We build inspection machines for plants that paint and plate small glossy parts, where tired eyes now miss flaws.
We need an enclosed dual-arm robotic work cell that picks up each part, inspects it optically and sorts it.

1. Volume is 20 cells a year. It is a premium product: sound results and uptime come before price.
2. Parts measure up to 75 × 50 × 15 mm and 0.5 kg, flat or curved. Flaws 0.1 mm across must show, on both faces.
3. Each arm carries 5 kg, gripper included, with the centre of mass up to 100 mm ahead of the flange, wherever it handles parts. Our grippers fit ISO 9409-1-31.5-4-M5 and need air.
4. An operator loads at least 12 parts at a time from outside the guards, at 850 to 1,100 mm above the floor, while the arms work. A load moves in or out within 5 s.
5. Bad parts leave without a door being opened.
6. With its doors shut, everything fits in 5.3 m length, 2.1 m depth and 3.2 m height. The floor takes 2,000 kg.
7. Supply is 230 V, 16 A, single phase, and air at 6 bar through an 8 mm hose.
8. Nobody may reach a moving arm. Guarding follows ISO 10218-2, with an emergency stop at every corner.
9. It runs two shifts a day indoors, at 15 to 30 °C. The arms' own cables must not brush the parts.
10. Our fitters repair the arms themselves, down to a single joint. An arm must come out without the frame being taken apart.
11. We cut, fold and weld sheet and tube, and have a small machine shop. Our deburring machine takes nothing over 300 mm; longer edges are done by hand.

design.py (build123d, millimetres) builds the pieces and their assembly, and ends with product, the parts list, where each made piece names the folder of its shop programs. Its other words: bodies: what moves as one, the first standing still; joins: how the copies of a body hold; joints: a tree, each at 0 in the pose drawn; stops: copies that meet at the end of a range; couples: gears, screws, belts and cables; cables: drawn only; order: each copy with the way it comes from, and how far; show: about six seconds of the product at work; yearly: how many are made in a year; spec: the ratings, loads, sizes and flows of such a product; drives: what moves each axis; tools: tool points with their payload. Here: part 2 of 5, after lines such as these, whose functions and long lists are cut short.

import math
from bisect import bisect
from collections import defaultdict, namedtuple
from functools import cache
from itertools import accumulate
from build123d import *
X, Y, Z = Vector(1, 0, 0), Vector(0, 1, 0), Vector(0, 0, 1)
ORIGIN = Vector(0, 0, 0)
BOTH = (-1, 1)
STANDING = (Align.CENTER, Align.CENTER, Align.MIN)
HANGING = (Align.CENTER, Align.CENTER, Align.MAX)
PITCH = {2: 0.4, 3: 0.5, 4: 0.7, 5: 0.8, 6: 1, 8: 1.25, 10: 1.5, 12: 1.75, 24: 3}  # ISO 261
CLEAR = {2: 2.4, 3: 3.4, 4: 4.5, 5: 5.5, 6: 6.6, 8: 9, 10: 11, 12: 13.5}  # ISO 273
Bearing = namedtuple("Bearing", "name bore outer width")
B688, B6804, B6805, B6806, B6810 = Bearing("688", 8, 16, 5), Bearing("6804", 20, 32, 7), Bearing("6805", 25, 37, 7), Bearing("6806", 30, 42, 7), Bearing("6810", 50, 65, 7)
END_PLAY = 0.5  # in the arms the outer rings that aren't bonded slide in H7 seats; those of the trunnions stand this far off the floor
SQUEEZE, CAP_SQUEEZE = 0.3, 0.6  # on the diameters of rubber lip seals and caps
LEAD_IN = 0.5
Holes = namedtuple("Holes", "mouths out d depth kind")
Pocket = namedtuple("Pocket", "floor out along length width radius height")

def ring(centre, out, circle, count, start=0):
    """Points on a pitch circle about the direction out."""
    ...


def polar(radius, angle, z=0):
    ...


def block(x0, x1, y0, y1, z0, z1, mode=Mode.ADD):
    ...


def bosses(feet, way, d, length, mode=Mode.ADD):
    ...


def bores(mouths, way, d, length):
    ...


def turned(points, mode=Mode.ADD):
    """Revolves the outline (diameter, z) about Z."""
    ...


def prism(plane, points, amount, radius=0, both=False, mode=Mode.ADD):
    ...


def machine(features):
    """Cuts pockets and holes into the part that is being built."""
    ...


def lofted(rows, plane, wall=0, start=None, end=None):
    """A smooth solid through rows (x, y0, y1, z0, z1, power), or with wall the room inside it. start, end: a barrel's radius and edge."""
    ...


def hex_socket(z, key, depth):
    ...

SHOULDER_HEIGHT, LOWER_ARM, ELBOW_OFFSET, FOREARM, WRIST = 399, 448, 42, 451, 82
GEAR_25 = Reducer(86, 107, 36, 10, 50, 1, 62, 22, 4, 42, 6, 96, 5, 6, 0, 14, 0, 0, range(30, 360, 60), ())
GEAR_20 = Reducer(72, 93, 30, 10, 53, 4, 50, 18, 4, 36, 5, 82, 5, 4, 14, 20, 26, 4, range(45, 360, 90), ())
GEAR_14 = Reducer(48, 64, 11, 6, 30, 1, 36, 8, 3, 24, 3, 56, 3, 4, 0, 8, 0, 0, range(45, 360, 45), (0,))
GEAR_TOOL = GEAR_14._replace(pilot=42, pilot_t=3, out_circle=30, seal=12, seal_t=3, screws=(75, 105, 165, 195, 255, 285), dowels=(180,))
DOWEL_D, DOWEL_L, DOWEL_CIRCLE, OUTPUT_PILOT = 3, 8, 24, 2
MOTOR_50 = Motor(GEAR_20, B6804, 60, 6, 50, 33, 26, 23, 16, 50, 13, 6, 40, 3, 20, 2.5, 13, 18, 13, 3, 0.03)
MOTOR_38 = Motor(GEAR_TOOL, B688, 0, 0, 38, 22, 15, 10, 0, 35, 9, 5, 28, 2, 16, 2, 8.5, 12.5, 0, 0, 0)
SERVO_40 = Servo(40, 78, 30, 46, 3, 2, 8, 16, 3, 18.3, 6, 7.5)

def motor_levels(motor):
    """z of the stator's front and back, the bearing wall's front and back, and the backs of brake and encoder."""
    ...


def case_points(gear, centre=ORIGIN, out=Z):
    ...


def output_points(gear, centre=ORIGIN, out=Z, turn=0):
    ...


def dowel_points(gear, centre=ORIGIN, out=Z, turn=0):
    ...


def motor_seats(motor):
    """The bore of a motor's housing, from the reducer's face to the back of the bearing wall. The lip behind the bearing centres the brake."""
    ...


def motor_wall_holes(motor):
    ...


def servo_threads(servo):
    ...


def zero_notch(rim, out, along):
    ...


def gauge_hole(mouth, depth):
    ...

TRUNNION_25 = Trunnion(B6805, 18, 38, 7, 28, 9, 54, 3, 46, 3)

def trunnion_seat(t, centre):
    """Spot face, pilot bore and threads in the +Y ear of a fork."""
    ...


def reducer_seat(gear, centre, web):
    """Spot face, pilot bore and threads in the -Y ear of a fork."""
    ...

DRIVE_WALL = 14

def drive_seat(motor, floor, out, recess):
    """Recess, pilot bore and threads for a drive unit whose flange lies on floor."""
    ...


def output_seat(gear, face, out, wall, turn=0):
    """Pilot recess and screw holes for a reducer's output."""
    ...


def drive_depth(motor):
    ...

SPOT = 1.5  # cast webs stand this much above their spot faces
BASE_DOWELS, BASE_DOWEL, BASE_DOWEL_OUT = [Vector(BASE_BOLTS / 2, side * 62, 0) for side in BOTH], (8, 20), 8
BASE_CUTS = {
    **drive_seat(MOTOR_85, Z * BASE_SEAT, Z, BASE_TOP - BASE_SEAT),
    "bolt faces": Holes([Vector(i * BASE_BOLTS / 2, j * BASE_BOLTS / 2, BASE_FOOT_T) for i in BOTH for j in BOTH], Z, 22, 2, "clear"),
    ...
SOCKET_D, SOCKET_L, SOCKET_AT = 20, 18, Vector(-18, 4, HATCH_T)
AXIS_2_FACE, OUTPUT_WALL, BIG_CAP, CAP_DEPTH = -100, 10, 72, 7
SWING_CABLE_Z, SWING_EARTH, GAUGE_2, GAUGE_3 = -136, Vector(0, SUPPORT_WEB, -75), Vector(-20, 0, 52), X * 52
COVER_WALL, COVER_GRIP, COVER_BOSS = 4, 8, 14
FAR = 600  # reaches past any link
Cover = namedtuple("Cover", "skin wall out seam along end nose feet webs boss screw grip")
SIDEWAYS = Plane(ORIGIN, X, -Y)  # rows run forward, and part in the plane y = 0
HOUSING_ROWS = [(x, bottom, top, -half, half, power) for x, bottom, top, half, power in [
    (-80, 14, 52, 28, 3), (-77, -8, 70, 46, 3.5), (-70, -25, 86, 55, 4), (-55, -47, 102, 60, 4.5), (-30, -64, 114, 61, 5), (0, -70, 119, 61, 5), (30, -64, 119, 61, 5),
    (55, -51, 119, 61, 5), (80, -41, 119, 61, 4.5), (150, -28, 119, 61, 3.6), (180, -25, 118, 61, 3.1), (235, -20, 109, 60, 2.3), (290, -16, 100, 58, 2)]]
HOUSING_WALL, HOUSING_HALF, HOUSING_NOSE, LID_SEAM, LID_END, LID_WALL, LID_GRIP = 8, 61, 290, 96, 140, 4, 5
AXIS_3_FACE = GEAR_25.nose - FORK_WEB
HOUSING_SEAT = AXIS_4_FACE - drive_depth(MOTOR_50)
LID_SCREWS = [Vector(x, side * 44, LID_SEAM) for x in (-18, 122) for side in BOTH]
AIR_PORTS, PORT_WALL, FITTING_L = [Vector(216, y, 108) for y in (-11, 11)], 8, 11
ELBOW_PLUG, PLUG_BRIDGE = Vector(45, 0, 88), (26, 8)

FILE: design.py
HOUSING_CUTS = {
    **drive_seat(MOTOR_50, Vector(HOUSING_SEAT, 0, ELBOW_OFFSET), X, HOUSING_NOSE - HOUSING_SEAT),
    **output_seat(GEAR_25, Y * AXIS_3_FACE, -Y, OUTPUT_WALL),
    "bearing": Holes([Y * (HOUSING_HALF + 2)], Y, B6810.outer, B6810.width + END_PLAY + 2, "seat"),
    "screw face": Holes([Y * (HOUSING_HALF - B6810.width)], Y, B6810.outer - 5, HOUSING_HALF - B6810.width - AXIS_3_FACE - OUTPUT_WALL, "clear"),
    "lid face": Pocket((LID_END - 125, 0, LID_SEAM), Z, X, 250, 160, 11, 30),
    "lid screws": Holes(LID_SCREWS, Z, 4, 9, "tap"),
    "port faces": Holes([p + Z * 10 for p in AIR_PORTS], Z, 16, 10, "clear"),
    "ports": Holes(AIR_PORTS, Z, 5, 10, "tap"),
    "plug face": Pocket(ELBOW_PLUG, Z, X, PLUG_BRIDGE[0] + 12, 42, 5.5, 4),
    "plug screw": Holes([ELBOW_PLUG], Z, 3, PLUG_BRIDGE[1], "tap"),
    "gauge": gauge_hole(GAUGE_3 + Y * HOUSING_HALF, HOUSING_WALL + 2.5),
    "zero": zero_notch((HOUSING_NOSE, 0, HOUSING_ROWS[-1][1]), X, Z),
}


@cache
def housing_skin(wall=0):
    return lofted(HOUSING_ROWS[2:] if wall else HOUSING_ROWS, SIDEWAYS, wall)


@cache
def housing_rooms():
    with BuildPart() as room:
        add(housing_skin(HOUSING_WALL))
        block(-FAR, HOUSING_SEAT - DRIVE_WALL, -FAR, FAR, -FAR, FAR, Mode.INTERSECT)
        bores([Y * (AXIS_3_FACE + OUTPUT_WALL + SPOT)], -Y, GEAR_25.body + 18, 50)
        bores([Y * (HOUSING_HALF - B6810.width - 4)], Y, B6810.outer + 16, 20)
        bores([p - Z * 18 for p in LID_SCREWS], Z, 20, 50)
        bores([p - Z * PORT_WALL for p in AIR_PORTS], Z, 20, 20)
        with Locations(ELBOW_PLUG + Z * SPOT):
            Box(PLUG_BRIDGE[0], FAR, PLUG_BRIDGE[1], align=HANGING, mode=Mode.SUBTRACT)
    with BuildPart() as cup:
        bosses([Y * (AXIS_3_FACE - 2)], -Y, GEAR_25.body + 4, 40)
    return room.part, cup.part


def make_elbow_housing():
    with BuildPart() as part:
        add(housing_skin())
        for room in housing_rooms():
            add(room, mode=Mode.SUBTRACT)
        for feature in HOUSING_CUTS.values():
            machine([feature])
    return part.part


HOUSING_LID = Cover(housing_skin, LID_WALL, Z, LID_SEAM, -X, 0.5 - LID_END, (0, 90), LID_SCREWS, [-Y, Y] * 2, COVER_BOSS, 4, LID_GRIP)


def make_air_plug():
    with BuildPart() as part:
        turned([(0, -5), (5, -5), (5, 0), (14, 0), (14, 8), (12, 10), (0, 10)])
        hex_socket(10, 4, 4)
    return part.part


def make_air_fitting():
    """A key tightens it through the port."""
    with BuildPart() as part:
        turned([(2.5, -3), (5, -3), (5, 0), (8, 0), (8, FITTING_L), (2.5, FITTING_L)])
    return part.part


# ---------------------------------------------------------------- Forearm: origin at the wrist centre
FOREARM_BACK = HOUSING_NOSE + 1 - FOREARM
FOREARM_ROWS = [(x, -half, half, -high, high, power) for x, half, high, power in [
    (FOREARM_BACK, 58, 58, 2), (-140, 59, 56, 2.4), (-115, 62, 54, 3.2), (-70, 63, 51, 4), (-20, 63, 48, 4), (47, 63, 47, 4)]]
FOREARM_WALL, WRIST_GAP, WRIST_SEAM, WRIST_CROTCH, WRIST_COVER_END, WRIST_COVER_WALL, WRIST_COVER_GRIP = 5, 34, 46, -75, -134, 4, 4
WRIST_WEB = WRIST_GAP + TRUNNION_25.pilot_l
FOREARM_FACE, FOREARM_FLOOR = FOREARM_BACK + 2, 8
SERVO_5 = Vector(-102, -WRIST_WEB, 0)
PLATE_5_SCREWS, PLATE_5_EARS = [(8, -27), (8, 27)], (14, 64)
WRIST_COVER_SCREWS = [(x, side * z) for x, z in ((-28, 35), (-116, 35)) for side in BOTH]
FOREARM_PLUG = Vector(-56, WRIST_WEB, 0)
FOREARM_PLUGS = [FOREARM_PLUG + Z * side * 14 for side in BOTH]
GAUGE_5 = 24  # before the wrist centre, and above it
USER_SOCKET = Vector(-123, 0, 65)
FOREARM_CAP, FOREARM_CAP_T = 47, 4
FOREARM_CUTS = {
    **{f"cover face {side}": Pocket((WRIST_COVER_END + 100, side * WRIST_SEAM, 0), Y * side, X, 200, 140, 11, 20) for side in BOTH},
    **output_seat(GEAR_20, X * FOREARM_FACE, -X, FOREARM_FLOOR),
    "cable bore": Holes([X * FOREARM_FACE], -X, 22, FOREARM_FLOOR + 3, "clear"),
    "cap seat": Holes([X * WRIST_CROTCH], X, FOREARM_CAP, 6, "counterbore"),
    **reducer_seat(GEAR_14, -Y * WRIST_WEB, WRIST_WEB - WRIST_GAP),
    **trunnion_seat(TRUNNION_25, Y * WRIST_WEB),
    "plate face": Pocket(SERVO_5 + X * PLATE_5_SCREWS[0][0], -Y, X, PLATE_5_EARS[0] + 4, PLATE_5_EARS[1] + 2, 5.5, 8),
    "motor window": Pocket(SERVO_5 + Y * 10, -Y, X, SERVO_40.square + 2, SERVO_40.square + 2, 5.5, 18),
    "plate screws": Holes([SERVO_5 + Vector(x, 0, z) for x, z in PLATE_5_SCREWS], -Y, 3, 9, "tap"),
    "plug face": Pocket(FOREARM_PLUG, Y, X, 27, 60, 5.5, 4),
    "plug screws": Holes(FOREARM_PLUGS, Y, 3, 8.5, "tap"),
    "gauge": gauge_hole(Vector(GAUGE_5, WRIST_WEB + SPOT, GAUGE_5), 10),
    "zero": zero_notch((FOREARM_BACK, 0, FOREARM_ROWS[0][3]), -X, Z),
    **{f"cover screws {side}": Holes([Vector(x, side * WRIST_SEAM, z) for x, z in WRIST_COVER_SCREWS], Y * side, 3, 7.5, "tap") for side in BOTH},
    "socket": Holes([USER_SOCKET], Z, SOCKET_D, 20, "fine tap"),
}


@cache
def forearm_skin(wall=0):
    return lofted(FOREARM_ROWS, Plane.XY, wall, end=(47, 12))


def socket_boss(stock=0):
    with BuildPart() as part:
        with Locations(USER_SOCKET + Z * stock):
            Cone(15.5, 14, 20 + stock, align=HANGING)
    return part.part


@cache
def forearm_rooms():
    with BuildPart() as gap:
        block(WRIST_CROTCH, 60, -WRIST_GAP, WRIST_GAP, -70, 70)
    with BuildPart() as room:
        add(forearm_skin(FOREARM_WALL))
        block(FOREARM_FACE + FOREARM_FLOOR, FAR, -FAR, FAR, -FAR, FAR, Mode.INTERSECT)
        block(WRIST_CROTCH - FOREARM_WALL, FAR, -WRIST_WEB - SPOT, WRIST_WEB + SPOT, -FAR, FAR, Mode.SUBTRACT)
        for side in BOTH:
            block(SERVO_5.X - 2, 0, -WRIST_WEB - SPOT, -WRIST_GAP, side * (SERVO_40.square / 2 - 1), side * FAR, Mode.SUBTRACT)
            bores([(x, side * (WRIST_GAP - 1), z) for x, z in WRIST_COVER_SCREWS], Y * side, 13, 40)
    return room.part, gap.part


def make_forearm():
    with BuildPart() as part:
        add(forearm_skin())
        add(socket_boss())
        for room in forearm_rooms():
            add(room, mode=Mode.SUBTRACT)
        machine(FOREARM_CUTS.values())
    return part.part


WRIST_COVER = Cover(forearm_skin, WRIST_COVER_WALL, Y, WRIST_SEAM, X, WRIST_COVER_END + 0.5, (0, 46.3), FOREARM_CUTS["cover screws 1"].mouths, [-Z, Z] * 2, 11, 3, WRIST_COVER_GRIP)


def make_wrist_motor_plate():
    with BuildPart() as part:
        with BuildSketch():
            RectangleRounded(SERVO_40.square, SERVO_40.square, 5)
            with Locations((PLATE_5_SCREWS[0][0], 0)):
                RectangleRounded(*PLATE_5_EARS, 4)
            Circle(SERVO_40.pilot / 2 + 0.15, mode=Mode.SUBTRACT)
            with Locations(*servo_threads(SERVO_40).mouths):
                Circle(CLEAR[SERVO_40.screw] / 2, mode=Mode.SUBTRACT)
            with Locations(*PLATE_5_SCREWS):
                SlotCenterToCenter(1.5, CLEAR[3], mode=Mode.SUBTRACT)
        extrude(amount=SERVO_40.plate_t)
    return part.part


# ---------------------------------------------------------------- Tilt housing and tool flange: Z along axis 6, z = 0 at the back of the reducer's flange
TILT_D, TILT_BACK, TILT_HUB, TILT_CAP, FLANGE_T = 64, 28, 30, 42, 12
TILT_FACE = WRIST - FLANGE_T - drive_depth(MOTOR_38)
TILT_CENTRE = -Z * TILT_FACE
AXIS_5_FACE, TILT_WALL = GEAR_14.nose - WRIST_WEB, 7
TILT_DOWEL_OUT = 3  # the dowel of axis 5 passes the fork's ear with 1 mm to spare
TILT_CUTS = {
    **output_seat(GEAR_14, TILT_CENTRE + Y * AXIS_5_FACE, -Y, TILT_WALL, 90),
    "dowel": Holes(dowel_points(GEAR_14, TILT_CENTRE + Y * AXIS_5_FACE, -Y, 90), -Y, DOWEL_D, TILT_WALL + 1, "ream"),
    "earth screw": Holes([TILT_CENTRE + Y * AXIS_5_FACE], -Y, 3, TILT_WALL + 1.5, "tap"),
    "gauge": gauge_hole(TILT_CENTRE + (-GAUGE_5, TILT_D / 2, GAUGE_5), 6),
    "bearing": Holes([TILT_CENTRE + Y * TILT_D / 2], Y, B6805.outer, B6805.width + END_PLAY, "seat"),
    "screw face": Holes([TILT_CENTRE + Y * (TILT_D / 2 - B6805.width)], Y, 32, TILT_D / 2 - B6805.width - AXIS_5_FACE - TILT_WALL, "clear"),
    "brake room": Holes([TILT_CENTRE - Z * TILT_BACK], -Z, TILT_CAP, TILT_FACE + TILT_BACK + motor_levels(MOTOR_38)[3], "seat"),
    "drive screws": Holes(case_points(GEAR_TOOL), Z, 3, 8, "tap"),
}


def make_tilt_housing():
    with BuildPart() as part:
        block(-TILT_D / 2, TILT_D / 2, -TILT_D / 2, TILT_D / 2, -TILT_FACE - TILT_BACK, TILT_HUB - TILT_FACE)
        fillet(part.edges().filter_by(Axis.Y).group_by(Axis.Z)[0], 9)
        Cylinder(TILT_D / 2 - 0.25, TILT_FACE, align=HANGING)
        seats = motor_seats(MOTOR_38)
        turned([(0, 0), *seats, (0, seats[-1][1])], Mode.SUBTRACT)
        machine([*TILT_CUTS.values(), *motor_wall_holes(MOTOR_38)])
    return part.part


FLANGE_D, FLANGE_SEAL, NOSE_L, NOSE_GRIP = 40, (47, 4), 19, 4
NOSE_HOLES = [Holes(case_points(GEAR_TOOL, Z * NOSE_L), Z, 6, NOSE_L - NOSE_GRIP, "clear"), Holes(case_points(GEAR_TOOL, Z * NOSE_GRIP), Z, CLEAR[3], NOSE_GRIP + 1, "drill"),
              zero_notch((-TILT_D / 2, 0, NOSE_L), Z, X)]


def make_nose_ring():
    seal, seal_t = FLANGE_SEAL
    with BuildPart() as part:
        turned([(GEAR_TOOL.body + 1, 0), (TILT_D, 0), (TILT_D, NOSE_L - 0.5), (TILT_D - 1, NOSE_L), (seal + 1, NOSE_L), (seal, NOSE_L - LEAD_IN), (seal, NOSE_L - seal_t),
                (FLANGE_D + 2, NOSE_L - seal_t), (FLANGE_D + 2, 9), (GEAR_TOOL.body, 9), (GEAR_TOOL.body, LEAD_IN)])
        machine(NOSE_HOLES)
    return part.part


# ISO 9409-1-31.5-4-M5
FLANGE_CIRCLE, FLANGE_PILOT, FLANGE_FLOOR = 31.5, 20, 7
FLANGE_HOLES = [Holes(ring(Z * FLANGE_T, Z, FLANGE_CIRCLE, 4, 45), Z, 5, 7, "tap"), Holes(ring(Z * FLANGE_T, Z, FLANGE_CIRCLE, 1), Z, 5, 7, "ream"),
                Holes(output_points(GEAR_TOOL, Z * FLANGE_T), Z, 6, FLANGE_T - FLANGE_FLOOR, "counterbore"), Holes(output_points(GEAR_TOOL, Z * FLANGE_FLOOR), Z, CLEAR[3], FLANGE_FLOOR + 1, "drill"),
                zero_notch((-FLANGE_D / 2 - 1, 0, FLANGE_T), Z, X), Holes(dowel_points(GEAR_TOOL), -Z, DOWEL_D, DOWEL_L / 2 + 0.5, "ream")]


def make_tool_flange():
    """A recess in its back centres it on the reducer's output, and a dowel clocks it."""
    back, recess = -OUTPUT_PILOT, GEAR_TOOL.out
    with BuildPart() as part:
        turned([(0, 0), (recess, 0), (recess, back + LEAD_IN), (recess + 1, back), (FLANGE_D - 1, back), (FLANGE_D, back + LEAD_IN), (FLANGE_D, FLANGE_T - LEAD_IN), (FLANGE_D - 1, FLANGE_T),
                (FLANGE_PILOT + 1, FLANGE_T), (FLANGE_PILOT, FLANGE_T - LEAD_IN), (FLANGE_PILOT, FLANGE_FLOOR), (0, FLANGE_FLOOR)])
        machine(FLANGE_HOLES)
    return part.part


def make_shaft_seal(shaft, outer, width):
    with BuildPart() as part:
        turned([(shaft - SQUEEZE, 0), (outer + SQUEEZE, 0), (outer + SQUEEZE, width), (outer - 1.6, width), (outer - 1.6, 1), (shaft + 1.6, 1), (shaft + 1.6, width - 0.5), (shaft - SQUEEZE, width - 0.5)])
    return part.part


# ================================================================ CELL
def taps(mouths, out, d, wall):
    return Holes([Vector(p) for p in mouths], out, d, wall + 2.5 * PITCH[d], "tap")


def drills(mouths, out, d, wall):
    return Holes([Vector(p) for p in mouths], out, d, wall + 1, "drill")


CLINCH_HOLE, RIVET_WALL, RIVET_GRIP, RIVET_L = 8.7, 1.5, 4, 14
STUD_FLANGE, STUD_L, LUG_T, LUG_END = 2.5, 14.5, 1, (20, 0, 2.5)


def make_clinch_nut():
    with BuildPart() as part:
        turned([(6, -0.9), (CLINCH_HOLE, -0.9), (CLINCH_HOLE, 0), (11, 0), (11, 4), (6, 4)])
    return part.part


def make_rivet_nut(d):
    outer = d + 2 * RIVET_WALL
    with BuildPart() as part:  # knurl, flush head and the bulge that setting raises behind the wall are left out
        turned([(d + 1.4, 0), (outer, 0), (outer, -RIVET_L), (d, -RIVET_L), (d, -RIVET_GRIP), (d + 1.4, -RIVET_GRIP)])
    return part.part


def make_weld_stud():
    with BuildPart() as part:
        turned([(0, 0), (14, 0), (14, STUD_FLANGE), (6, STUD_FLANGE), (6, STUD_L), (0, STUD_L)])
    return part.part


def make_ring_lug():
    with BuildPart() as part:
        Cylinder(6, LUG_T, align=STANDING)
        block(0, 12, -2, 2, 0, LUG_T)
        bosses([LUG_END], -X, 4.8, 11)
        bores([ORIGIN], Z, 6.4, LUG_T)
    return part.part


def folded(line, halves, t, radius, plane=Plane.YZ):
    """Adds a strip that is folded along line; the metal lies to the line's left. halves: half its length, for all corners or for each."""
    corners = [plane.from_local_coords(tuple(p)) for p in line]
    halves = halves if isinstance(halves, list) else [halves] * len(line)
    ways = [(b - a).normalized() for a, b in zip(corners, corners[1:])]
    turns = [0, *(a.get_signed_angle(b, plane.z_dir) for a, b in zip(ways, ways[1:])), 0]
    radii = [radius + t if turn > 0 else -radius for turn in turns]
    backs = [r * math.tan(math.radians(turn / 2)) for r, turn in zip(radii, turns)]
    for k, way in enumerate(ways):
        left, end = plane.z_dir.cross(way), (corners[k + 1] - corners[k]).length - backs[k + 1]
        prism(Plane(corners[k], way, left), [(backs[k], -halves[k]), (end, -halves[k + 1]), (end, halves[k + 1]), (backs[k], halves[k])], t)
        if turns[k + 1]:
            edge = corners[k] + way * end
            with BuildSketch(Plane(edge + left * (t / 2), left, way)) as bend:
                Rectangle(t, 2 * halves[k + 1])
            revolve(bend.sketch, Axis(edge + left * radii[k + 1], plane.z_dir * turns[k + 1]), abs(turns[k + 1]))


def make_strip(line, halves, t, holes=(), plane=Plane.YZ, radius=None):
    with BuildPart() as part:
        folded(line, halves, t, radius or 1.25 * t, plane)
        if holes:
            machine(holes)
    return part.part


def make_plate(outline, t, holes=(), radius=0, plane=Plane.XY):
    with BuildPart() as part:
        prism(plane, outline, t, radius)
        if holes:
            machine(holes)
    return part.part


def oblong(x0, x1, y0, y1):
    return [(x0, y0), (x1, y0), (x1, y1), (x0, y1)]


def symmetric(half):
    return [*half, *[(-x, y) for x, y in half[::-1]]]


# A length of tube along X; "first" and "last" are the mitre and bevel of its ends.
Section = namedtuple("Section", "w h wall r")
Tube = namedtuple("Tube", "section start end holes first last", defaults=((), (0, 0), (0, 0)))


def make_tube(tube):
    w, h, wall, r = tube.section
    with BuildPart() as part:
        with BuildSketch(Plane.YZ.offset(tube.start - 200)):
            RectangleRounded(w, h, r)
            RectangleRounded(w - 2 * wall, h - 2 * wall, r - wall, mode=Mode.SUBTRACT)
        extrude(amount=tube.end - tube.start + 400)
        for x, cut, keep in ((tube.start, tube.first, Keep.TOP), (tube.end, tube.last, Keep.BOTTOM)):
            split(bisect_by=Plane((x, 0, 0), z_dir=(1, *(-math.tan(math.radians(a)) for a in cut))), keep=keep)
        if tube.holes:
            machine(tube.holes)
    return part.part


# ---------------------------------------------------------------- Welded frame
POST_X, POST_Y, POST_BOTTOM, ROOF_TOP, CHAMFER, SKIN = 1185, 850, 116, 2478, 80, 2
POST_SECTION, RAIL, STILE, BRACE_SECTION, PEDESTAL = Section(120, 120, 4, 12), Section(60, 80, 4, 8), Section(40, 30, 3, 6), Section(100, 50, 3, 6), Section(200, 200, 8, 20)
POST_FACE = POST_SECTION.w / math.sqrt(2)  # the posts stand at 45 degrees: their faces cross the axes this far from the middle
POST_SLANT, CAP_T, FOOT_PLATE_T = 35, 3, 25
POST_CUT = ROOF_TOP - CHAMFER / 2 - 4
BOTTOM_Z, WAIST_Z, LINTEL_Z, SIDE_LINTEL_Z, TOP_Z = 175, 740, 2132, 2080, ROOF_TOP - 2 * SKIN - RAIL.h / 2
RAIL_X, RAIL_Y, RAIL_TOP, RAIL_SIDE = 1140, 810, RAIL.h / 2, RAIL.w / 2
LONG_HALF, CROSS_HALF = POST_X + POST_Y - POST_FACE - RAIL_Y, RAIL_Y - RAIL_SIDE
FLOOR_T, FLOOR_BEAM_Y = 3, 100
FLOOR_Z, DECK_Z = BOTTOM_Z + RAIL_TOP + FLOOR_T, WAIST_Z + RAIL_TOP + SKIN
POST_PORTS, POST_PORT_D = (560, 600, 2280, 2320), 25
BUTTON_D, STOP_Z = 22, 1250  # a stop button on the rear outer face of each post
CONTROLS = {"Reset button": 1170, "Start button": 1120, "Mode switch": 1070, "Pendant socket": 1010}  # below it on the rear right post
LANE_Y, CONVEYOR_HALF, MOUNT_Y, DECK_BEAM_X, BEARERS_X = 455, 245, 213, 280, (860, 1075)
MOUNTS = [lane * LANE_Y + side * MOUNT_Y for lane in BOTH for side in BOTH]
LONG_SCREWS, SIDE_SCREWS, LIP_SCREW = (-1000, -340, 340, 1000), (-600, 0, 600), 38
SILL_SCREW_Y, PANEL_SCREW_Z, GUARD_SCREW_Z, GUARD_SCREWS = 794, (197, 722), (762, 2056), (-735, -145, 145, 735)
CHUTE_SCREWS, SWITCH_SCREWS, SWITCH_Y, AIR_UNIT_Y, AIR_UNIT_SCREWS = (-116, 116), (24, 84), 820, -690, (-45, 45)
HANGER_R = 400
ARM_X, ARM_Z, PEDESTAL_PLATE, PEDESTAL_T = 575, {"left": 493, "right": 443}, (280, 220), 24


def long_rail(*holes):
    """The side that faces out is -Y."""
    return Tube(RAIL, -LONG_HALF, LONG_HALF, holes, (-45, 0), (45, 0))


def cross_rail(*holes):
    return Tube(RAIL, -CROSS_HALF, CROSS_HALF, holes)


def post_tube(out, *levels):
    devices = Holes([X * z + out * POST_SECTION.w / 2 for z in (STOP_Z, *levels)], out, BUTTON_D, POST_SECTION.wall + 2.5, "fine tap")
    return Tube(POST_SECTION, POST_BOTTOM, POST_CUT, [drills([(z, -POST_SECTION.w / 2, 0) for z in POST_PORTS], -Y, POST_PORT_D, POST_SECTION.wall), devices], last=(-POST_SLANT, 0))


def rail_nuts(mouths, out, d=6):
    return drills(mouths, out, d + 2 * RIVET_WALL, RAIL.wall)._replace(kind="rivet nut")


def outer_nuts(spots, z):
    return rail_nuts([(x, -RAIL_SIDE, z) for x in spots], -Y)


HANGER_SPOTS = [0, *(side * polar(HANGER_R, 60).Y for side in BOTH)]
BRACE_ANGLE, BRACE_TOP_X = 54, 800
BRACE_L = (LONG_HALF - BRACE_TOP_X) / math.cos(math.radians(BRACE_ANGLE))
HINGE_X, HINGE_Y, HINGE_LEVELS, HINGE_SCREWS = 1086, -853, (269, 479, 679), [(-10, -9), (-10, 9)]
STILE_X, STILE_Y = HINGE_X + HINGE_SCREWS[0][0], STILE.h / 2 - RAIL_Y - RAIL_SIDE
TUBES = {
    "Rear post": post_tube(Y),
    "Control post": post_tube(Y, *CONTROLS.values()),
    "Left front post": post_tube(-Z),
    "Right front post": post_tube(Z),
    "Front rail": long_rail(),
    "Rear rail": long_rail(outer_nuts(LONG_SCREWS, PANEL_SCREW_Z[0] - BOTTOM_Z)),
    "Waist rail": long_rail(outer_nuts(LONG_SCREWS, PANEL_SCREW_Z[1] - WAIST_Z), rail_nuts([(x, RAIL_Y - SILL_SCREW_Y, RAIL_TOP) for x in LONG_SCREWS], Z)),
    "Lintel": long_rail(rail_nuts([(x, RAIL_Y - POST_Y + LIP_SCREW, -RAIL_TOP) for x in LONG_SCREWS], -Z),
                        taps([(side * x, RAIL_Y - SWITCH_Y, -RAIL_TOP) for x in SWITCH_SCREWS for side in BOTH], -Z, 4, RAIL.wall)),
    "Top rail": long_rail(rail_nuts([(x, RAIL_Y - POST_Y + LIP_SCREW, RAIL_TOP) for x in LONG_SCREWS], Z)),
    "Bottom side rail": cross_rail(outer_nuts(SIDE_SCREWS, PANEL_SCREW_Z[0] - BOTTOM_Z)),
    "Waist side rail": cross_rail(outer_nuts(SIDE_SCREWS, PANEL_SCREW_Z[1] - WAIST_Z - SKIN), outer_nuts(GUARD_SCREWS, GUARD_SCREW_Z[0] - WAIST_Z - SKIN),
                                  rail_nuts([(x, 0, RAIL_TOP) for x in (*MOUNTS, *CHUTE_SCREWS)], Z, 8)),
    "Side lintel": cross_rail(outer_nuts(GUARD_SCREWS, GUARD_SCREW_Z[1] - SIDE_LINTEL_Z), rail_nuts([(AIR_UNIT_Y + x, RAIL_SIDE, 0) for x in AIR_UNIT_SCREWS], Y)),
    "Top side rail": cross_rail(rail_nuts([(x, RAIL_X - POST_X + LIP_SCREW, RAIL_TOP) for x in SIDE_SCREWS], Z)),
    "Deck beam": cross_rail(rail_nuts([(x, 0, RAIL_TOP) for x in MOUNTS], Z, 8)),
    "Deck bearer": Tube(STILE, -CROSS_HALF, CROSS_HALF),
    "Roof beam": cross_rail(drills([(x, 0, -RAIL_TOP) for x in HANGER_SPOTS], -Z, CLEAR[10], RAIL.wall), drills([(x, 0, RAIL_TOP) for x in HANGER_SPOTS], Z, 22, RAIL.wall)),
    "Floor beam": Tube(RAIL, RAIL_SIDE - RAIL_X, RAIL_X - RAIL_SIDE),
    "Floor tie": Tube(RAIL, FLOOR_BEAM_Y + RAIL_SIDE, CROSS_HALF),
    "Mullion": Tube(STILE, BOTTOM_Z + RAIL_TOP, WAIST_Z - RAIL_TOP),
    "Hinge stile": Tube(STILE, BOTTOM_Z + RAIL_TOP, WAIST_Z - RAIL_TOP, [drills([(z + up, 0, STILE.h / 2) for z in HINGE_LEVELS for _, up in HINGE_SCREWS], Z, CLEAR[4], STILE.h)]),
    **{f"{hand} brace": Tube(BRACE_SECTION, 0, BRACE_L, (), (90 - BRACE_ANGLE, 0), (-BRACE_ANGLE, side * math.degrees(math.atan(1 / math.cos(math.radians(BRACE_ANGLE))))))
       for hand, side in (("Left", 1), ("Right", -1))},
    **{f"{side.title()} pedestal": Tube(PEDESTAL, BOTTOM_Z + RAIL_TOP, z - PEDESTAL_T) for side, z in ARM_Z.items()},
}
FOOT_STUD, FOOT_PAD, FOOT_PAD_H, ANCHOR_T = 24, 86, 22, 3
FOOT_HOLES = [taps([Z * FOOT_PLATE_T], Z, FOOT_STUD, FOOT_PLATE_T)]
PEDESTAL_HOLES = [taps([(p.X, p.Y, PEDESTAL_T) for p in BASE_CUTS["bolts"].mouths], Z, 12, PEDESTAL_T),
                  Holes([p + Z * PEDESTAL_T for p in BASE_DOWELS], Z, BASE_DOWEL[0], BASE_DOWEL[1] - BASE_DOWEL_OUT, "ream")]


def make_post_cap():
    return make_plate(oblong(-71, 71, -59, 59), CAP_T, radius=13)


def make_foot_plate():
    half = POST_SECTION.w / 2 - POST_SECTION.wall - 0.1
    return make_plate(oblong(-half, half, -half, half), FOOT_PLATE_T, FOOT_HOLES, 9)


def make_pedestal_plate():
    x, y = (size / 2 for size in PEDESTAL_PLATE)
    return make_plate(oblong(-x, x, -y, y), PEDESTAL_T, PEDESTAL_HOLES, 12)


def make_levelling_foot():
    with BuildPart() as part:
        turned([(0, 0), (FOOT_PAD - 4, 0), (FOOT_PAD, 3), (FOOT_PAD, 7), (46, 13), (42, FOOT_PAD_H), (FOOT_STUD, FOOT_PAD_H), (FOOT_STUD, 160), (0, 160)])
    return part.part


def make_anchor_plate():
    """Lies over the foot's pad; its tongue takes a floor anchor."""
    step, toe, half = 50, 108, 20
    with BuildPart() as part:
        folded([(0, FOOT_PAD_H), (step, FOOT_PAD_H), (step + FOOT_PAD_H, 0), (toe, 0)], half, ANCHOR_T, ANCHOR_T, Plane.XZ)
        bosses([Z * FOOT_PAD_H], Z, FOOT_PAD, ANCHOR_T)
        bosses([X * toe], Z, 2 * half, ANCHOR_T)
        bores([Z * FOOT_PAD_H], Z, FOOT_STUD + 1, ANCHOR_T)
        bores([X * toe], Z, CLEAR[12], ANCHOR_T)
    return part.part


# ---------------------------------------------------------------- Panels
HOOD_EAVE, HOOD_LIP = 2158, 50
ARM_WELL, DECK_HALF, DECK_PORT = 284, 1100, (350, 30)
WELL_HALF, WELL_SCREWS = (230, 185), [Vector(side * 243, -100, 0) for side in BOTH]  # the opening through which an arm is serviced or lifted out
DECK_NUTS = [p + X * side * ARM_X for side in BOTH for p in WELL_SCREWS]
DECK_HOLES = [drills([p + Z * SKIN for p in DECK_NUTS], Z, CLINCH_HOLE, SKIN)]
SILL_FRONT, SILL_BACK, SILL_BOTTOM, SILL_TOP, SILL_HALF, SILL_WIDE, SILL_BEVEL = 890, 814, 740, 880, 1068, 1130, 32
SILL_TABS, SILL_TAB = (-1003, 0, 1003), 48
SIDE_HALF, PANEL_Z, PANE_T, WASHER_T = 765, (185, 743), 6, 1.6
TOWER_AT, TOWER_SCREWS = Vector(1070, -745, 0), ring(ORIGIN, Z, 44, 2)
FAN, FAN_CUT, FAN_SCREWS, ROOF_FAN_AT = 150, 125, [Vector(side * 69, side * 69, 0) for side in BOTH], Vector(-850, -300, 0)
INLET_AT, AIR_INLET_AT, AIR_INLET_D = (50, 300), (-50, 300), 16
REAR_PANEL_X = sum(LONG_SCREWS[2:]) / 2
REAR_SCREWS = [x - REAR_PANEL_X for x in LONG_SCREWS[2:]]
REBATE_H, REBATE_FOOT, REBATE_HALF = 18, 20, 1060
GUARD_HOLES = [drills([(x, z, PANE_T) for x in GUARD_SCREWS for z in GUARD_SCREW_Z], Z, 8, PANE_T)]


def make_hood_panel(span, spots):
    """Between posts that stand span from the middle; y = 0 is the posts' line."""
    top, wide, narrow = ROOF_TOP - SKIN, span - 12, span - 88
    line = [(HOOD_LIP, top), (-SKIN, top), (-CHAMFER, ROOF_TOP - CHAMFER), (-CHAMFER, HOOD_EAVE)]
    return make_strip(line, [narrow, narrow, wide, wide], SKIN, [drills([(x, LIP_SCREW, top) for x in spots], Z, 7, SKIN)])


def soffit(span, tail, holes):
    """Laps behind a hood panel's eave, and slopes in to the frame."""
    line = [(SKIN - CHAMFER, HOOD_EAVE + 20), (SKIN - CHAMFER, HOOD_EAVE - SKIN), *tail]
    return make_strip(line, [span - 90 - y for y, _ in line], SKIN, holes)

def make_front_soffit():
    under = LINTEL_Z - RAIL_TOP - SKIN
    return soffit(POST_X, [(HOOD_EAVE - under - CHAMFER, under), (HOOD_LIP, under)], [
        drills([(x, LIP_SCREW, under + SKIN) for x in LONG_SCREWS], Z, 7, SKIN),
        *[Pocket((side * BRACE_TOP_X, HOOD_LIP, under - 1), Z, X, 136, 76, 3, SKIN + 2) for side in BOTH],
        drills([(side * x, POST_Y - SWITCH_Y, under) for x in SWITCH_SCREWS for side in BOTH], -Z, 5, SKIN)])


def make_side_soffit():
    y = POST_X - RAIL_X - RAIL_SIDE - PANE_T - SKIN
    return soffit(POST_Y, [(y, HOOD_EAVE - CHAMFER - y), (y, SIDE_LINTEL_Z - RAIL_TOP)], [drills([(x, y, GUARD_SCREW_Z[1]) for x in GUARD_SCREWS], -Y, 7, SKIN)])


def make_cable_bush(d, wall):
    with BuildPart() as part:
        turned([(d - 2, 1.5), (d + 4, 1.5), (d + 4, 0), (d - 0.2, 0), (d - 0.2, -wall - 0.3), (d + 1.2, -wall - 0.3), (d - 1, -wall - 4), (d - 2.6, -wall - 4), (d - 2.6, 1)])
    return part.part


ROOF_SCREWS = [*[Vector(x, LIP_SCREW - POST_Y, SKIN) for x in LONG_SCREWS], *[Vector(side * (POST_X - LIP_SCREW), SIDE_SCREWS[0], SKIN) for side in BOTH]]


def fan_opening(centre, t):
    return [Pocket(centre - Z, Z, X, FAN_CUT, FAN_CUT, 2, t + 2), drills([centre + p + Z * t for p in FAN_SCREWS], Z, CLEAR[4], t)]


def roof_half(openings):
    x, y, corner = POST_X - 4, POST_Y - 4, POST_X + POST_Y - POST_FACE - 3
    seam = drills([(side * (POST_X - LIP_SCREW), 0, SKIN) for side in BOTH], Z, 14, SKIN)
    return make_plate(symmetric([(corner - y, -y), (x, x - corner), (x, -0.5)]), SKIN, [drills(ROOF_SCREWS, Z, 7, SKIN), seam, *openings])


def make_front_roof():
    return roof_half([drills([TOWER_AT + Z * SKIN], Z, 16, SKIN), drills([TOWER_AT + p + Z * SKIN for p in TOWER_SCREWS], Z, CLEAR[4], SKIN)])


def make_rear_roof():
    return roof_half(fan_opening(ROOF_FAN_AT, SKIN))


def make_deck():
    near, far, deep = ARM_X - WELL_HALF[0], ARM_X + WELL_HALF[0], -WELL_HALF[1]
    return make_plate(symmetric([(near, -0.5), (near, deep), (far, deep), (far, -0.5), (DECK_HALF, -0.5), (DECK_HALF, 4 - RAIL_Y - RAIL_SIDE)]), SKIN, [
        *DECK_HOLES, drills([(side * DECK_PORT[0], -LANE_Y, SKIN) for side in BOTH], Z, DECK_PORT[1], SKIN),
        drills([(x, -SILL_SCREW_Y, SKIN) for x in LONG_SCREWS], Z, 7, SKIN), drills([(side * DECK_BEAM_X, y, SKIN) for side in BOTH for y in MOUNTS[:2]], Z, CLEAR[8], SKIN)])


def make_well_plate():
    x, y = WELL_HALF[0] + 26, WELL_HALF[1] + 20
    return make_plate(oblong(-x, x, -y, -0.5), SKIN, [drills([Z * SKIN], Z, ARM_WELL, SKIN), drills([p + Z * SKIN for p in WELL_SCREWS], Z, 7, SKIN)], 4)


def make_sill():
    """Its underside slopes in to the cabinet, and has a slit on each side of three tabs."""
    edge, down, out = Vector(0, SILL_BEVEL - SILL_FRONT, SILL_BOTTOM), (Y - Z).normalized(), (-Y - Z).normalized()
    line = [(-SILL_BACK, SILL_TOP), (-SILL_FRONT, SILL_TOP), (-SILL_FRONT, SILL_BOTTOM + SILL_BEVEL), (edge.Y, edge.Z)]
    slits = [Pocket(edge + X * (x + side * SILL_TAB / 2) - out * (SKIN + 1), out, down, 20, 4, 1.9, SKIN + 2) for x in SILL_TABS for side in BOTH]
    return make_strip(line, [SILL_HALF, SILL_WIDE, SILL_WIDE, SILL_WIDE - SILL_BEVEL], SKIN, slits, radius=6)


def make_sill_web():
    line = [(-CROSS_HALF, DECK_Z + SKIN), (-SILL_BACK, DECK_Z + SKIN), (-SILL_BACK, SILL_TOP - SKIN), (-SILL_BACK - 25, SILL_TOP - SKIN)]
    return make_strip(line, SILL_HALF, SKIN, [drills([(x, -SILL_SCREW_Y, DECK_Z + SKIN) for x in LONG_SCREWS], Z, 7, SKIN)])


def cabinet_panel(half, spots, *holes):
    return make_plate(oblong(-half, half, *PANEL_Z), SKIN, [drills([(x, z, SKIN) for x in spots for z in PANEL_SCREW_Z], Z, 7, SKIN), *holes], 4)


def make_side_panel():
    return cabinet_panel(SIDE_HALF, SIDE_SCREWS)


def make_rear_panel():
    return cabinet_panel(DECK_HALF - REAR_PANEL_X, REAR_SCREWS)


def make_inlet_plate():
    """Stays on the frame between the two rear panels."""
    return cabinet_panel(2 * REAR_PANEL_X - DECK_HALF - 3, (), *[drills([(*spot, SKIN)], Z, d + 0.5, SKIN) for spot, d in ((INLET_AT, BUTTON_D), (AIR_INLET_AT, AIR_INLET_D))])


def make_side_guard(chute=False):
    """Notched for the two lanes, and at the right end for the chute."""
    bottom, top, lane_top = PANEL_Z[1] + 3, SIDE_LINTEL_Z - 10, 978
    inner, outer = LANE_Y - CONVEYOR_HALF - 5, LANE_Y + CONVEYOR_HALF + 5
    notch = [(CHUTE_HALF + 6, 886), (CHUTE_HALF + 6, bottom)] * chute
    return make_plate(symmetric([*notch, (inner, bottom), (inner, lane_top), (outer, lane_top), (outer, bottom), (SIDE_HALF, bottom), (SIDE_HALF, top)]), PANE_T, GUARD_HOLES, 8)


FAN_THREADS, TOWER_THREADS = Holes(FAN_SCREWS, -Z, 4, 5, "drill"), Holes(TOWER_SCREWS, -Z, 4, 7, "drill")


def make_filter_fan():
    with BuildPart() as part:
        prism(Plane.XY, oblong(-FAN / 2, FAN / 2, -FAN / 2, FAN / 2), 6, 3)
        Box(FAN_CUT - 2, FAN_CUT - 2, 50, align=HANGING)
        bores([-Z * 50], Z, 116, 48)
        with GridLocations(0, 9, 1, 13):
            Box(116, 3, 12, mode=Mode.SUBTRACT)
        machine([FAN_THREADS])
    return part.part


def make_signal_tower():
    with BuildPart() as part:
        turned([(0, 0), (62, 0), (62, 8), (45, 14), (45, 80), (62, 88), (62, 108), (58, 110), (58, 116), (62, 118), (62, 168), (58, 172), (56, 240), (45, 352), (38, 362), (0, 362)])
        machine([TOWER_THREADS])
    return part.part


def make_air_unit():
    """Filter, regulator and dump valve on their wall plate."""
    with BuildPart() as part:
        block(-58, 58, -30, 30, 0, 4)
        block(-34, 34, -130, 30, 0, 72)
        bosses([(0, -130, 36)], -Y, 62, 128)
        bosses([(0, -95, 72)], Z, 44, 10)
        bores([(x, 0, 0) for x in AIR_UNIT_SCREWS], Z, CLEAR[6], 4)
    return part.part


# These devices have an M22 x 1 neck. The buttons screw into the posts; behind a panel, a block screws onto the neck.
NECK_L, BLOCK_SIDE, BLOCK_L = 12, 44, 46


def make_stop_button():
    with BuildPart() as part:
        turned([(0, -NECK_L), (BUTTON_D, -NECK_L), (BUTTON_D, 0), (30, 0), (30, 12), (22, 12), (22, 20), (40, 20), (40, 28), (30, 33), (0, 33)])
    return part.part


def make_control(d, high):
    """A bezel round a button, a key's barrel or a cap."""
    with BuildPart() as part:
        turned([(0, -NECK_L), (BUTTON_D, -NECK_L), (BUTTON_D, 0), (30, 0), (30, 6), (27, 9), (d, 9), (d, high), (0, high)])
    return part.part


def make_isolator_handle():
    with BuildPart() as part:
        prism(Plane.XY, oblong(-32, 32, -32, 32), 8, 4)
        bosses([ORIGIN], Z, 44, 14)
        block(-24, 24, -6, 6, 0, 30)
        bosses([ORIGIN], -Z, BUTTON_D, NECK_L)
    return part.part


def make_mains_inlet():
    with BuildPart() as part:
        turned([(0, -NECK_L), (BUTTON_D, -NECK_L), (BUTTON_D, 0), (44, 0), (44, 30), (38, 30), (38, 8), (0, 8)])
    return part.part


def make_contact_block():
    with BuildPart() as part:
        Box(BLOCK_SIDE, BLOCK_SIDE, BLOCK_L, align=HANGING)
        bores([ORIGIN], -Z, BUTTON_D, NECK_L)
    return part.part


# ---------------------------------------------------------------- Cabinet doors: drawn face up, the outside at z = 0
DOOR_X, DOOR_Z, DOOR_FACE, DOOR_T, DOOR_RETURN = (10, 1095), (223, 735), 862, 1.5, 17
VENT_AT, LOCK_AT, ISOLATOR_AT, LOCK_D = (906, 384), (59, 473), (972, 623), 16
LOCK_REACH, LEAF_T = DOOR_FACE - RAIL_Y - RAIL_SIDE + STILE.h, 4


def make_cabinet_door(side):
    (x0, x1), (z0, z1), relief = DOOR_X, DOOR_Z, 5
    with BuildPart() as part:
        folded([(z1, -DOOR_RETURN), (z1, 0), (z0, 0), (z0, -DOOR_RETURN)], (x1 - x0 - relief) / 2, DOOR_T, DOOR_T, Plane.YZ.offset(side * (x0 + x1 + relief) / 2))
        edge = [(side * (x0 + 20), 0), (side * x0, 0), (side * x0, RAIL_Y + RAIL_SIDE - DOOR_FACE)]
        folded(edge[::side], (z1 - z0) / 2 - relief, DOOR_T, DOOR_T, Plane.XZ.offset(-(z0 + z1) / 2))
        machine([*fan_opening(Vector(side * VENT_AT[0], VENT_AT[1], -DOOR_T), DOOR_T), drills([(side * LOCK_AT[0], LOCK_AT[1], 0)], Z, LOCK_D + 0.3, DOOR_T),
                 drills([(side * (HINGE_X + x), z + up, 0) for z in HINGE_LEVELS for x, up in HINGE_SCREWS], Z, CLEAR[4], DOOR_T)])
        if side > 0:
            machine([drills([(*ISOLATOR_AT, 0)], Z, BUTTON_D + 0.5, DOOR_T)])
    return part.part


# A concealed hinge, its pin along Z
FRAME_LEAF_Y, DOOR_LEAF_Y = -HINGE_Y - RAIL_Y - RAIL_SIDE, DOOR_T - DOOR_FACE - HINGE_Y
FRAME_LEAF_THREADS = Holes([Vector(x, FRAME_LEAF_Y, z) for x, z in HINGE_SCREWS], Y, 4, LEAF_T, "drill")
DOOR_LEAF_THREADS = Holes([Vector(x, DOOR_LEAF_Y, z) for x, z in HINGE_SCREWS], -Y, 4, LEAF_T, "drill")


def make_frame_leaf():
    with BuildPart() as part:
        block(-18, 9, FRAME_LEAF_Y - LEAF_T, FRAME_LEAF_Y, -20, 20)
        block(-2, 2, 0, FRAME_LEAF_Y, -20, 20)
        Cylinder(4.5, 40)
        block(-6, 6, -6, FRAME_LEAF_Y - LEAF_T, -14.1, 14.1, Mode.SUBTRACT)
        Cylinder(2, 40)
        machine([FRAME_LEAF_THREADS])
    return part.part


def make_door_leaf():
    with BuildPart() as part:
        block(-18, 2, DOOR_LEAF_Y, DOOR_LEAF_Y + LEAF_T, -14, 14)
        Cylinder(4.5, 28)
        Cylinder(2.05, 28, mode=Mode.SUBTRACT)
        machine([DOOR_LEAF_THREADS])
    return part.part


def make_lock_body():
    with BuildPart() as part:
        turned([(8.1, 3), (18, 3), (21, 1), (21, 0), (LOCK_D, 0), (LOCK_D, 0.1 - LOCK_REACH), (8.1, 0.1 - LOCK_REACH)])
    return part.part


def make_lock_cam():
    with BuildPart() as part:
        bosses([Z * 2], -Z, 8, LOCK_REACH + 2)
        prism(Plane.YZ.offset(-9), symmetric([(9, -LOCK_REACH - 3), (9, -LOCK_REACH - 1.5), (4.5, -LOCK_REACH)]), 59)  # the ramps draw the door in
        block(-3, 3, -0.8, 0.8, -1, 2, Mode.SUBTRACT)
    return part.part


def make_nut(d, flats, high):
    with BuildPart() as part:
        with BuildSketch():
            RegularPolygon(flats / 2, 6, major_radius=False)
            Circle(d / 2, mode=Mode.SUBTRACT)
        extrude(amount=high)
    return part.part


def make_nyloc_nut(d, flats, high):
    with BuildPart() as part:
        add(make_nut(d, flats, high))
        turned([(d, high), (flats - 0.6, high), (0.8 * flats, high + 0.3 * d), (d, high + 0.3 * d)])
    return part.part


def make_hex_screw(d, length, flats, high):
    with BuildPart() as part:
        add(make_nut(d, flats, high))
        bosses([Z * high], -Z, d, length + high)
    return part.part


# ---------------------------------------------------------------- Guard doors: drawn flat, the rods' axes at z = 0
ROD_D, ROD_Y, ROD_LEVELS, PIVOT_X, ROD_END, UPRIGHT_X = 16, 893, (1005, 1983), 1106, 10, 99
CRANK_Z, CRANK_ANGLE, CRANK_R, ROD_OVER, ROD_SHORT = 1624, 25, 70, 18, 14
CRANK_TOP = Vector(UPRIGHT_X + (ROD_LEVELS[1] - CRANK_Z) * math.tan(math.radians(CRANK_ANGLE)), ROD_LEVELS[1])
CRANK_LINE = [Vector(UPRIGHT_X, ROD_LEVELS[0] - ROD_OVER), Vector(UPRIGHT_X, CRANK_Z), CRANK_TOP + polar(ROD_OVER, 90 - CRANK_ANGLE)]
ROD_STARTS = {"Lower rod": UPRIGHT_X + ROD_SHORT, "Upper rod": CRANK_TOP.X + ROD_SHORT}
PIN_D, PIN_L, PIN_PLAY, PIN_THREAD, HINGE_T, BRACKET_T = 8, 20.25, 0.25, 11, 10, 6
ROD_HOLES = [drills([(PIVOT_X, ROD_D / 2, 0)], Y, PIN_D + 0.2, ROD_D)]
PANE_X, PANE_Z, CLAMP_H, CLAMP_OFFSET, CLAMP_SLIT = (2, 1097), (886, 2084), 24, 13.5, 1.5
CLAMP_BORE, CLAMP_EDGE, CLAMP_SLIT_END = ROD_D + 0.2, 1.5, -7.5  # the bore passes over the rods' powder coat
CLAMP_ANGLES = {"Rod clamp": 180, "Corner clamp": 90, "Crank clamp": 90 + CRANK_ANGLE}
# The lower rod's outer clamp has its screw below the rod, where it passes the hinge bracket
CLAMPS = [*[("Rod clamp", Vector(1066, z), -90) for z in ROD_LEVELS], ("Rod clamp", Vector(UPRIGHT_X, 1564), 0),
          ("Corner clamp", Vector(UPRIGHT_X, ROD_LEVELS[0]), 45), ("Crank clamp", CRANK_TOP, -(90 + CRANK_ANGLE) / 2)]
TARGET_X, TARGET_Z = (6, 102), (2058, 2084)
TARGET_THREADS = Holes([Vector(x, sum(TARGET_Z) / 2, 0) for x in (14, 94)], -Z, 4, 9, "drill")
SWITCH_H, SWITCH_PLAY = 22, 3


def clamp_screw(piece):
    return CLAMP_OFFSET / math.sin(math.radians(CLAMP_ANGLES[piece] / 2))


CLAMP_SCREWS = [centre + polar(clamp_screw(piece), angle) for piece, centre, angle in CLAMPS]


def clamp_outline(piece):
    reach, width = clamp_screw(piece), 28 if CLAMP_ANGLES[piece] == 180 else 38
    with BuildSketch() as outline:
        SlotCenterPoint((reach / 2 - 3.5, 0), (reach - 7, 0), width)
        split(bisect_by=Plane.YZ.offset(3.5 - width / 2))
    return outline.sketch


def clamp_turns(piece):
    """The angles of its bores."""
    return sorted({side * CLAMP_ANGLES[piece] / 2 % 180 for side in BOTH})


def make_clamp(piece):
    """A slit collar on one rod or two, which hinges on its back wall; one screw draws it shut and holds the pane."""
    outline = clamp_outline(piece)
    width = outline.bounding_box().size.Y
    with BuildPart() as part:
        extrude(outline, CLAMP_H)
        chamfer(part.edges().group_by(Axis.Z)[-1], CLAMP_EDGE)
        for turn in clamp_turns(piece):
            bores([polar(-width, turn, CLAMP_H / 2)], polar(1, turn), CLAMP_BORE, 2 * width)
        block(CLAMP_SLIT_END, width, -width, width, (CLAMP_H - CLAMP_SLIT) / 2, (CLAMP_H + CLAMP_SLIT) / 2, Mode.SUBTRACT)
        bores([X * clamp_screw(piece)], Z, CLEAR[6], CLAMP_H)
    return part.part


def make_door_pane():
    """Behind the target, a notch lets the switch's magnet through"""
    near, far, floor = SWITCH_SCREWS[0] - SWITCH_PLAY, SWITCH_SCREWS[1] + SWITCH_PLAY, LINTEL_Z - RAIL_TOP - SKIN - SWITCH_H - SWITCH_PLAY
    outline = oblong(*PANE_X, *PANE_Z)
    outline[3:3] = [(far, PANE_Z[1]), (far, floor), (near, floor), (near, PANE_Z[1])]
    return make_plate(outline, PANE_T, [drills([p + Z * PANE_T for p in CLAMP_SCREWS], Z, 7, PANE_T), drills([p + Z * PANE_T for p in TARGET_THREADS.mouths], Z, 5, PANE_T)], 6)


def make_door_rebate():
    """An angle along the sill, on which the lower edges of both panes close"""
    y = CLAMP_H / 2 + PANE_T - ROD_Y
    return make_strip([(y, SILL_TOP + REBATE_H), (y, SILL_TOP), (y + REBATE_FOOT, SILL_TOP)], REBATE_HALF, SKIN)


def make_straight_rod(piece):
    with BuildPart() as part:
        bosses([X * ROD_STARTS[piece]], X, ROD_D, PIVOT_X + ROD_END - ROD_STARTS[piece])
        machine(ROD_HOLES)
    return part.part


def make_cranked_rod():
    with BuildPart() as part:
        with BuildLine():
            FilletPolyline(*CRANK_LINE, radius=CRANK_R)
        with BuildSketch(Plane(CRANK_LINE[0], z_dir=Y)):
            Circle(ROD_D / 2)
        sweep()
    return part.part


BRACKET_HOLES = [taps([Z * HINGE_T / 2], Z, 6, HINGE_T)]


def make_hinge_bracket():
    """Its origin is the door's pivot; the 45-degree edge lies on the post's face."""
    face = POST_X - POST_FACE + ROD_Y - POST_Y - PIVOT_X
    with BuildPart() as part:
        with BuildSketch() as outline:
            Polygon((-8, -8), (58, face - 58), (face - 9, 9), (-8, 9), align=None)
            fillet(outline.vertices().group_by(Axis.X)[0], 8)
        extrude(amount=HINGE_T / 2, both=True)
        machine(BRACKET_HOLES)
    return part.part


def make_shoulder_screw():
    with BuildPart() as part:
        turned([(0, 5.5), (13, 5.5), (13, 0), (PIN_D, 0), (PIN_D, -PIN_L), (6, -PIN_L), (6, -PIN_L - PIN_THREAD), (0, -PIN_L - PIN_THREAD)])
        hex_socket(5.5, 4, 3)
    return part.part


def make_door_target():
    (x0, x1), middle, thick = TARGET_X, sum(TARGET_Z) / 2, 13
    with BuildPart() as part:
        prism(Plane.XY, oblong(x0, x1, *TARGET_Z), thick, 7)
        fillet(part.edges().group_by(Axis.Z)[-1], 2)
        bosses([(x1 - 1, middle, thick / 2)], X, 10, 13)
        machine([TARGET_THREADS, Pocket(((x0 + x1) / 2, middle, thick - 1), Z, X, 66, 16, 3, 1)])
    return part.part


def make_door_switch():
    """Hangs under the lintel; its nose is the door's upper stop, and the magnet that holds the target, face on face, until the arms stand still."""
    half = (SWITCH_SCREWS[1] - SWITCH_SCREWS[0]) / 2
    with BuildPart() as part:
        block(-half - 12, half + 12, -14, 14, -SWITCH_H, 0)
        block(-half, half, SWITCH_Y - ROD_Y + CLAMP_H / 2, 0, -SWITCH_H, 0)
        bores([X * side * half for side in BOTH], -Z, CLEAR[4], SWITCH_H)
    return part.part


# ---------------------------------------------------------------- Conveyors: x from the cell's middle, y from the lane's
CONVEYOR_END, CONVEYOR_TOP, CHANNEL_T, CHANNEL_FLANGES, BULKHEAD_T = 2378, 898, 3, (18, 45), 6
BELT_Y, BELT_W, BELT_T, BED_TOP, BED_T, PULLEY_D, PULLEY_L = 120, 150, 3, 899, 3, 75, 154
AXLE_X, AXLE_Z, AXLE_D, AXLE_SHOULDER, AXLE_FLAT = (105, 2300), BED_TOP - PULLEY_D / 2, 20, 203, 9
B6002 = Bearing("6002", 15, 32, 9)
BLOCK_FOOT, BLOCK_BACK, BLOCK_HALF, BLOCK_T, BLOCK_SCREW, BLOCK_THREAD, KEY = 45, 23, 30, 18, 22, 16, (6, 40, 3.5)
BED_MIDDLE, BED_HALF, TAB_PITCH, BULKHEADS = 1237, 1021, 490, (300, 950, 1600, 2252)  # the last one fills the nips of the tail pulleys
GUIDE_FLOOR, KEEL_SIDE, KEEL_H, KEEL_T, KEEL_PLAY = 878, 50, 60, 3, 0.6  # the pallet's keel runs in a channel between the belts
GUIDE_HALF = KEEL_SIDE / 2 + KEEL_PLAY + SKIN
STRUT_ANGLE, STRUT_FOOT, STRUT_HOLES, STRUT_SECTION = 64.5, Vector(1205, 0, 164), (710, 738), Section(50, 25, 2, 4)
STRUT_WAY = X.rotate(Axis.Y, -STRUT_ANGLE)
STRUT_BOLTS = [STRUT_FOOT + STRUT_WAY * s for s in STRUT_HOLES]
TUBES["Strut"] = Tube(STRUT_SECTION, -16, STRUT_HOLES[1] + 20, [
    drills([(s, 0, STRUT_SECTION.h / 2) for s in (0, 455, 495, *STRUT_HOLES)], Z, CLEAR[6], STRUT_SECTION.h),
    *[drills([(s, 0, side * STRUT_SECTION.h / 2) for s in spots], Z * side, 12, STRUT_SECTION.wall) for side, spots in zip(BOTH, ([0], STRUT_HOLES))]])  # the screws' heads pass the near wall
ENTRY_X, ENTRY_TOP, TIE_X, TIE_BOTTOM, END_PLATE_BOTTOM = (1180, 1575), 974, 2262, 760, 751
ENTRY_SCREW = Vector(1525, 0, 868)
ENTRY_BOLTS = [*STRUT_BOLTS, ENTRY_SCREW]
HOPPER_LINE = [(1222, DECK_Z), (1255, DECK_Z), (1332, 657), (1323, 525), (1608, 525), (1622, 657), (1702, DECK_Z), (1735, DECK_Z)]
HOPPER_SCREWS, HOPPER_OUTLET = (1235, 1722), (1450, 110, 42)
PALLET_TOP, FIXTURE_T = 949, 8
EYE_X, EYE_Z, EYE_Y, EYE_D, EYE_L, EYE_T = (55, 760, 1588), PALLET_TOP + FIXTURE_T / 2, 233, 12, 18, 5
CURTAIN_X, CURTAIN, CURTAIN_FOOT, CURTAIN_SCREW = 1535, (24, 22, 72), 3, 18  # a safety light curtain stands in the mouth of each entry cover
REFLECTOR_POST = (8, 75)  # its band of reflecting tape is left out
CHUTE_END, CHUTE_ANGLE, CHUTE_L, CHUTE_HALF, CHUTE_SIDE, CHUTE_LID_L, CHEEK_HALF = Vector(1716, 0, 531), 29, 740, 80, 38, 652, 27


def channel_holes(side):
    return [drills([p + Y * side * CONVEYOR_HALF for p in ENTRY_BOLTS], Y * side, CLINCH_HOLE, CHANNEL_T), drills([(x, side * MOUNT_Y, DECK_Z) for x in HOPPER_SCREWS], -Z, CLINCH_HOLE, CHANNEL_T),
            drills([(x, side * EYE_Y, CONVEYOR_TOP) for x in EYE_X], Z, REFLECTOR_POST[0], CHANNEL_T),
            taps([(CURTAIN_X + k * CURTAIN_SCREW, side * EYE_Y, CONVEYOR_TOP) for k in BOTH], Z, 3, CHANNEL_T)]


def make_conveyor_rail(side):
    start, end, y = 2, CONVEYOR_END - BULKHEAD_T, side * CONVEYOR_HALF
    line = [(y - side * CHANNEL_FLANGES[1], DECK_Z), (y, DECK_Z), (y, CONVEYOR_TOP), (y - side * CHANNEL_FLANGES[0], CONVEYOR_TOP)]
    with BuildPart() as part:
        folded(line[::side], (end - start) / 2, CHANNEL_T, CHANNEL_T, Plane.YZ.offset((start + end) / 2))
        with BuildSketch(Plane((1584, y, 862), X, Y)):
            SlotOverall(56, 28)
        extrude(amount=CHANNEL_T, both=True, mode=Mode.SUBTRACT)
        machine([*channel_holes(side), drills([(x, side * MOUNT_Y, DECK_Z) for x in (DECK_BEAM_X, RAIL_X)], -Z, CLEAR[8], CHANNEL_T)])
    return part.part


def make_belt_bed():
    """A slider strip with upright guide tabs along one edge."""
    half = BELT_W / 2
    with BuildPart() as part:
        block(-BED_HALF, BED_HALF, 2 - half, half, -BED_T, 0)
        for k in range(-2, 3):
            folded([(-half - 7, 13), (-half - 7, -BED_T), (0, -BED_T)], 5, BED_T, BED_T, Plane.YZ.offset(k * TAB_PITCH))
    return part.part


BLOCK_SCREWS = [(side * (AXLE_SHOULDER + BLOCK_T / 2), AXLE_Z + up * BLOCK_SCREW) for side in BOTH for up in BOTH]
GEAR_MOTOR_THREADS = Holes([Vector(BLOCK_FOOT, side * 20, 20) for side in BOTH], X, 6, 12, "drill")


def guide_notch(top):
    return [(GUIDE_HALF + 0.3, top), (GUIDE_HALF + 0.3, GUIDE_FLOOR)]


def make_guide_channel():
    start, end = BULKHEADS[0] - 10, BULKHEADS[-1] + 30
    return make_strip(symmetric([(-GUIDE_HALF, BED_TOP), (-GUIDE_HALF, GUIDE_FLOOR)]), (end - start) / 2, SKIN, plane=Plane.YZ.offset((start + end) / 2))


def make_bulkhead(holes=()):
    wide, top, bottom = CONVEYOR_HALF - CHANNEL_T, BED_TOP - BED_T, BED_TOP - PULLEY_D + 4
    half = [(30, 860), (30, bottom), (wide, bottom), (wide, top - 6), (wide - 17, top - 6), (wide - 17, top), *([] if holes else guide_notch(top))]
    return make_plate(symmetric(half), BULKHEAD_T, holes, plane=Plane.YZ)


def make_drive_bulkhead():
    spots = [*BLOCK_SCREWS, *[(p.Y, AXLE_Z + p.Z) for p in GEAR_MOTOR_THREADS.mouths]]
    return make_bulkhead([drills([(0, y, z) for y, z in spots], -X, CLEAR[6], BULKHEAD_T)])


def make_end_plate():
    outline = symmetric([(CONVEYOR_HALF, END_PLATE_BOTTOM), (CONVEYOR_HALF, CONVEYOR_TOP), *guide_notch(CONVEYOR_TOP)])
    docking = drills([(0, side * (CONVEYOR_HALF - 45), END_PLATE_BOTTOM + 13) for side in BOTH], -X, CLEAR[8], BULKHEAD_T)
    return make_plate(outline, BULKHEAD_T, [drills([(0, y, z) for y, z in BLOCK_SCREWS], -X, CLEAR[6], BULKHEAD_T), docking], 4, Plane.YZ)


def make_cross_tie():
    return make_strip([(TIE_X, TIE_BOTTOM), (TIE_X, DECK_Z), (TIE_X - 40, DECK_Z)], CONVEYOR_HALF - 6, CHANNEL_T, plane=Plane.XZ)
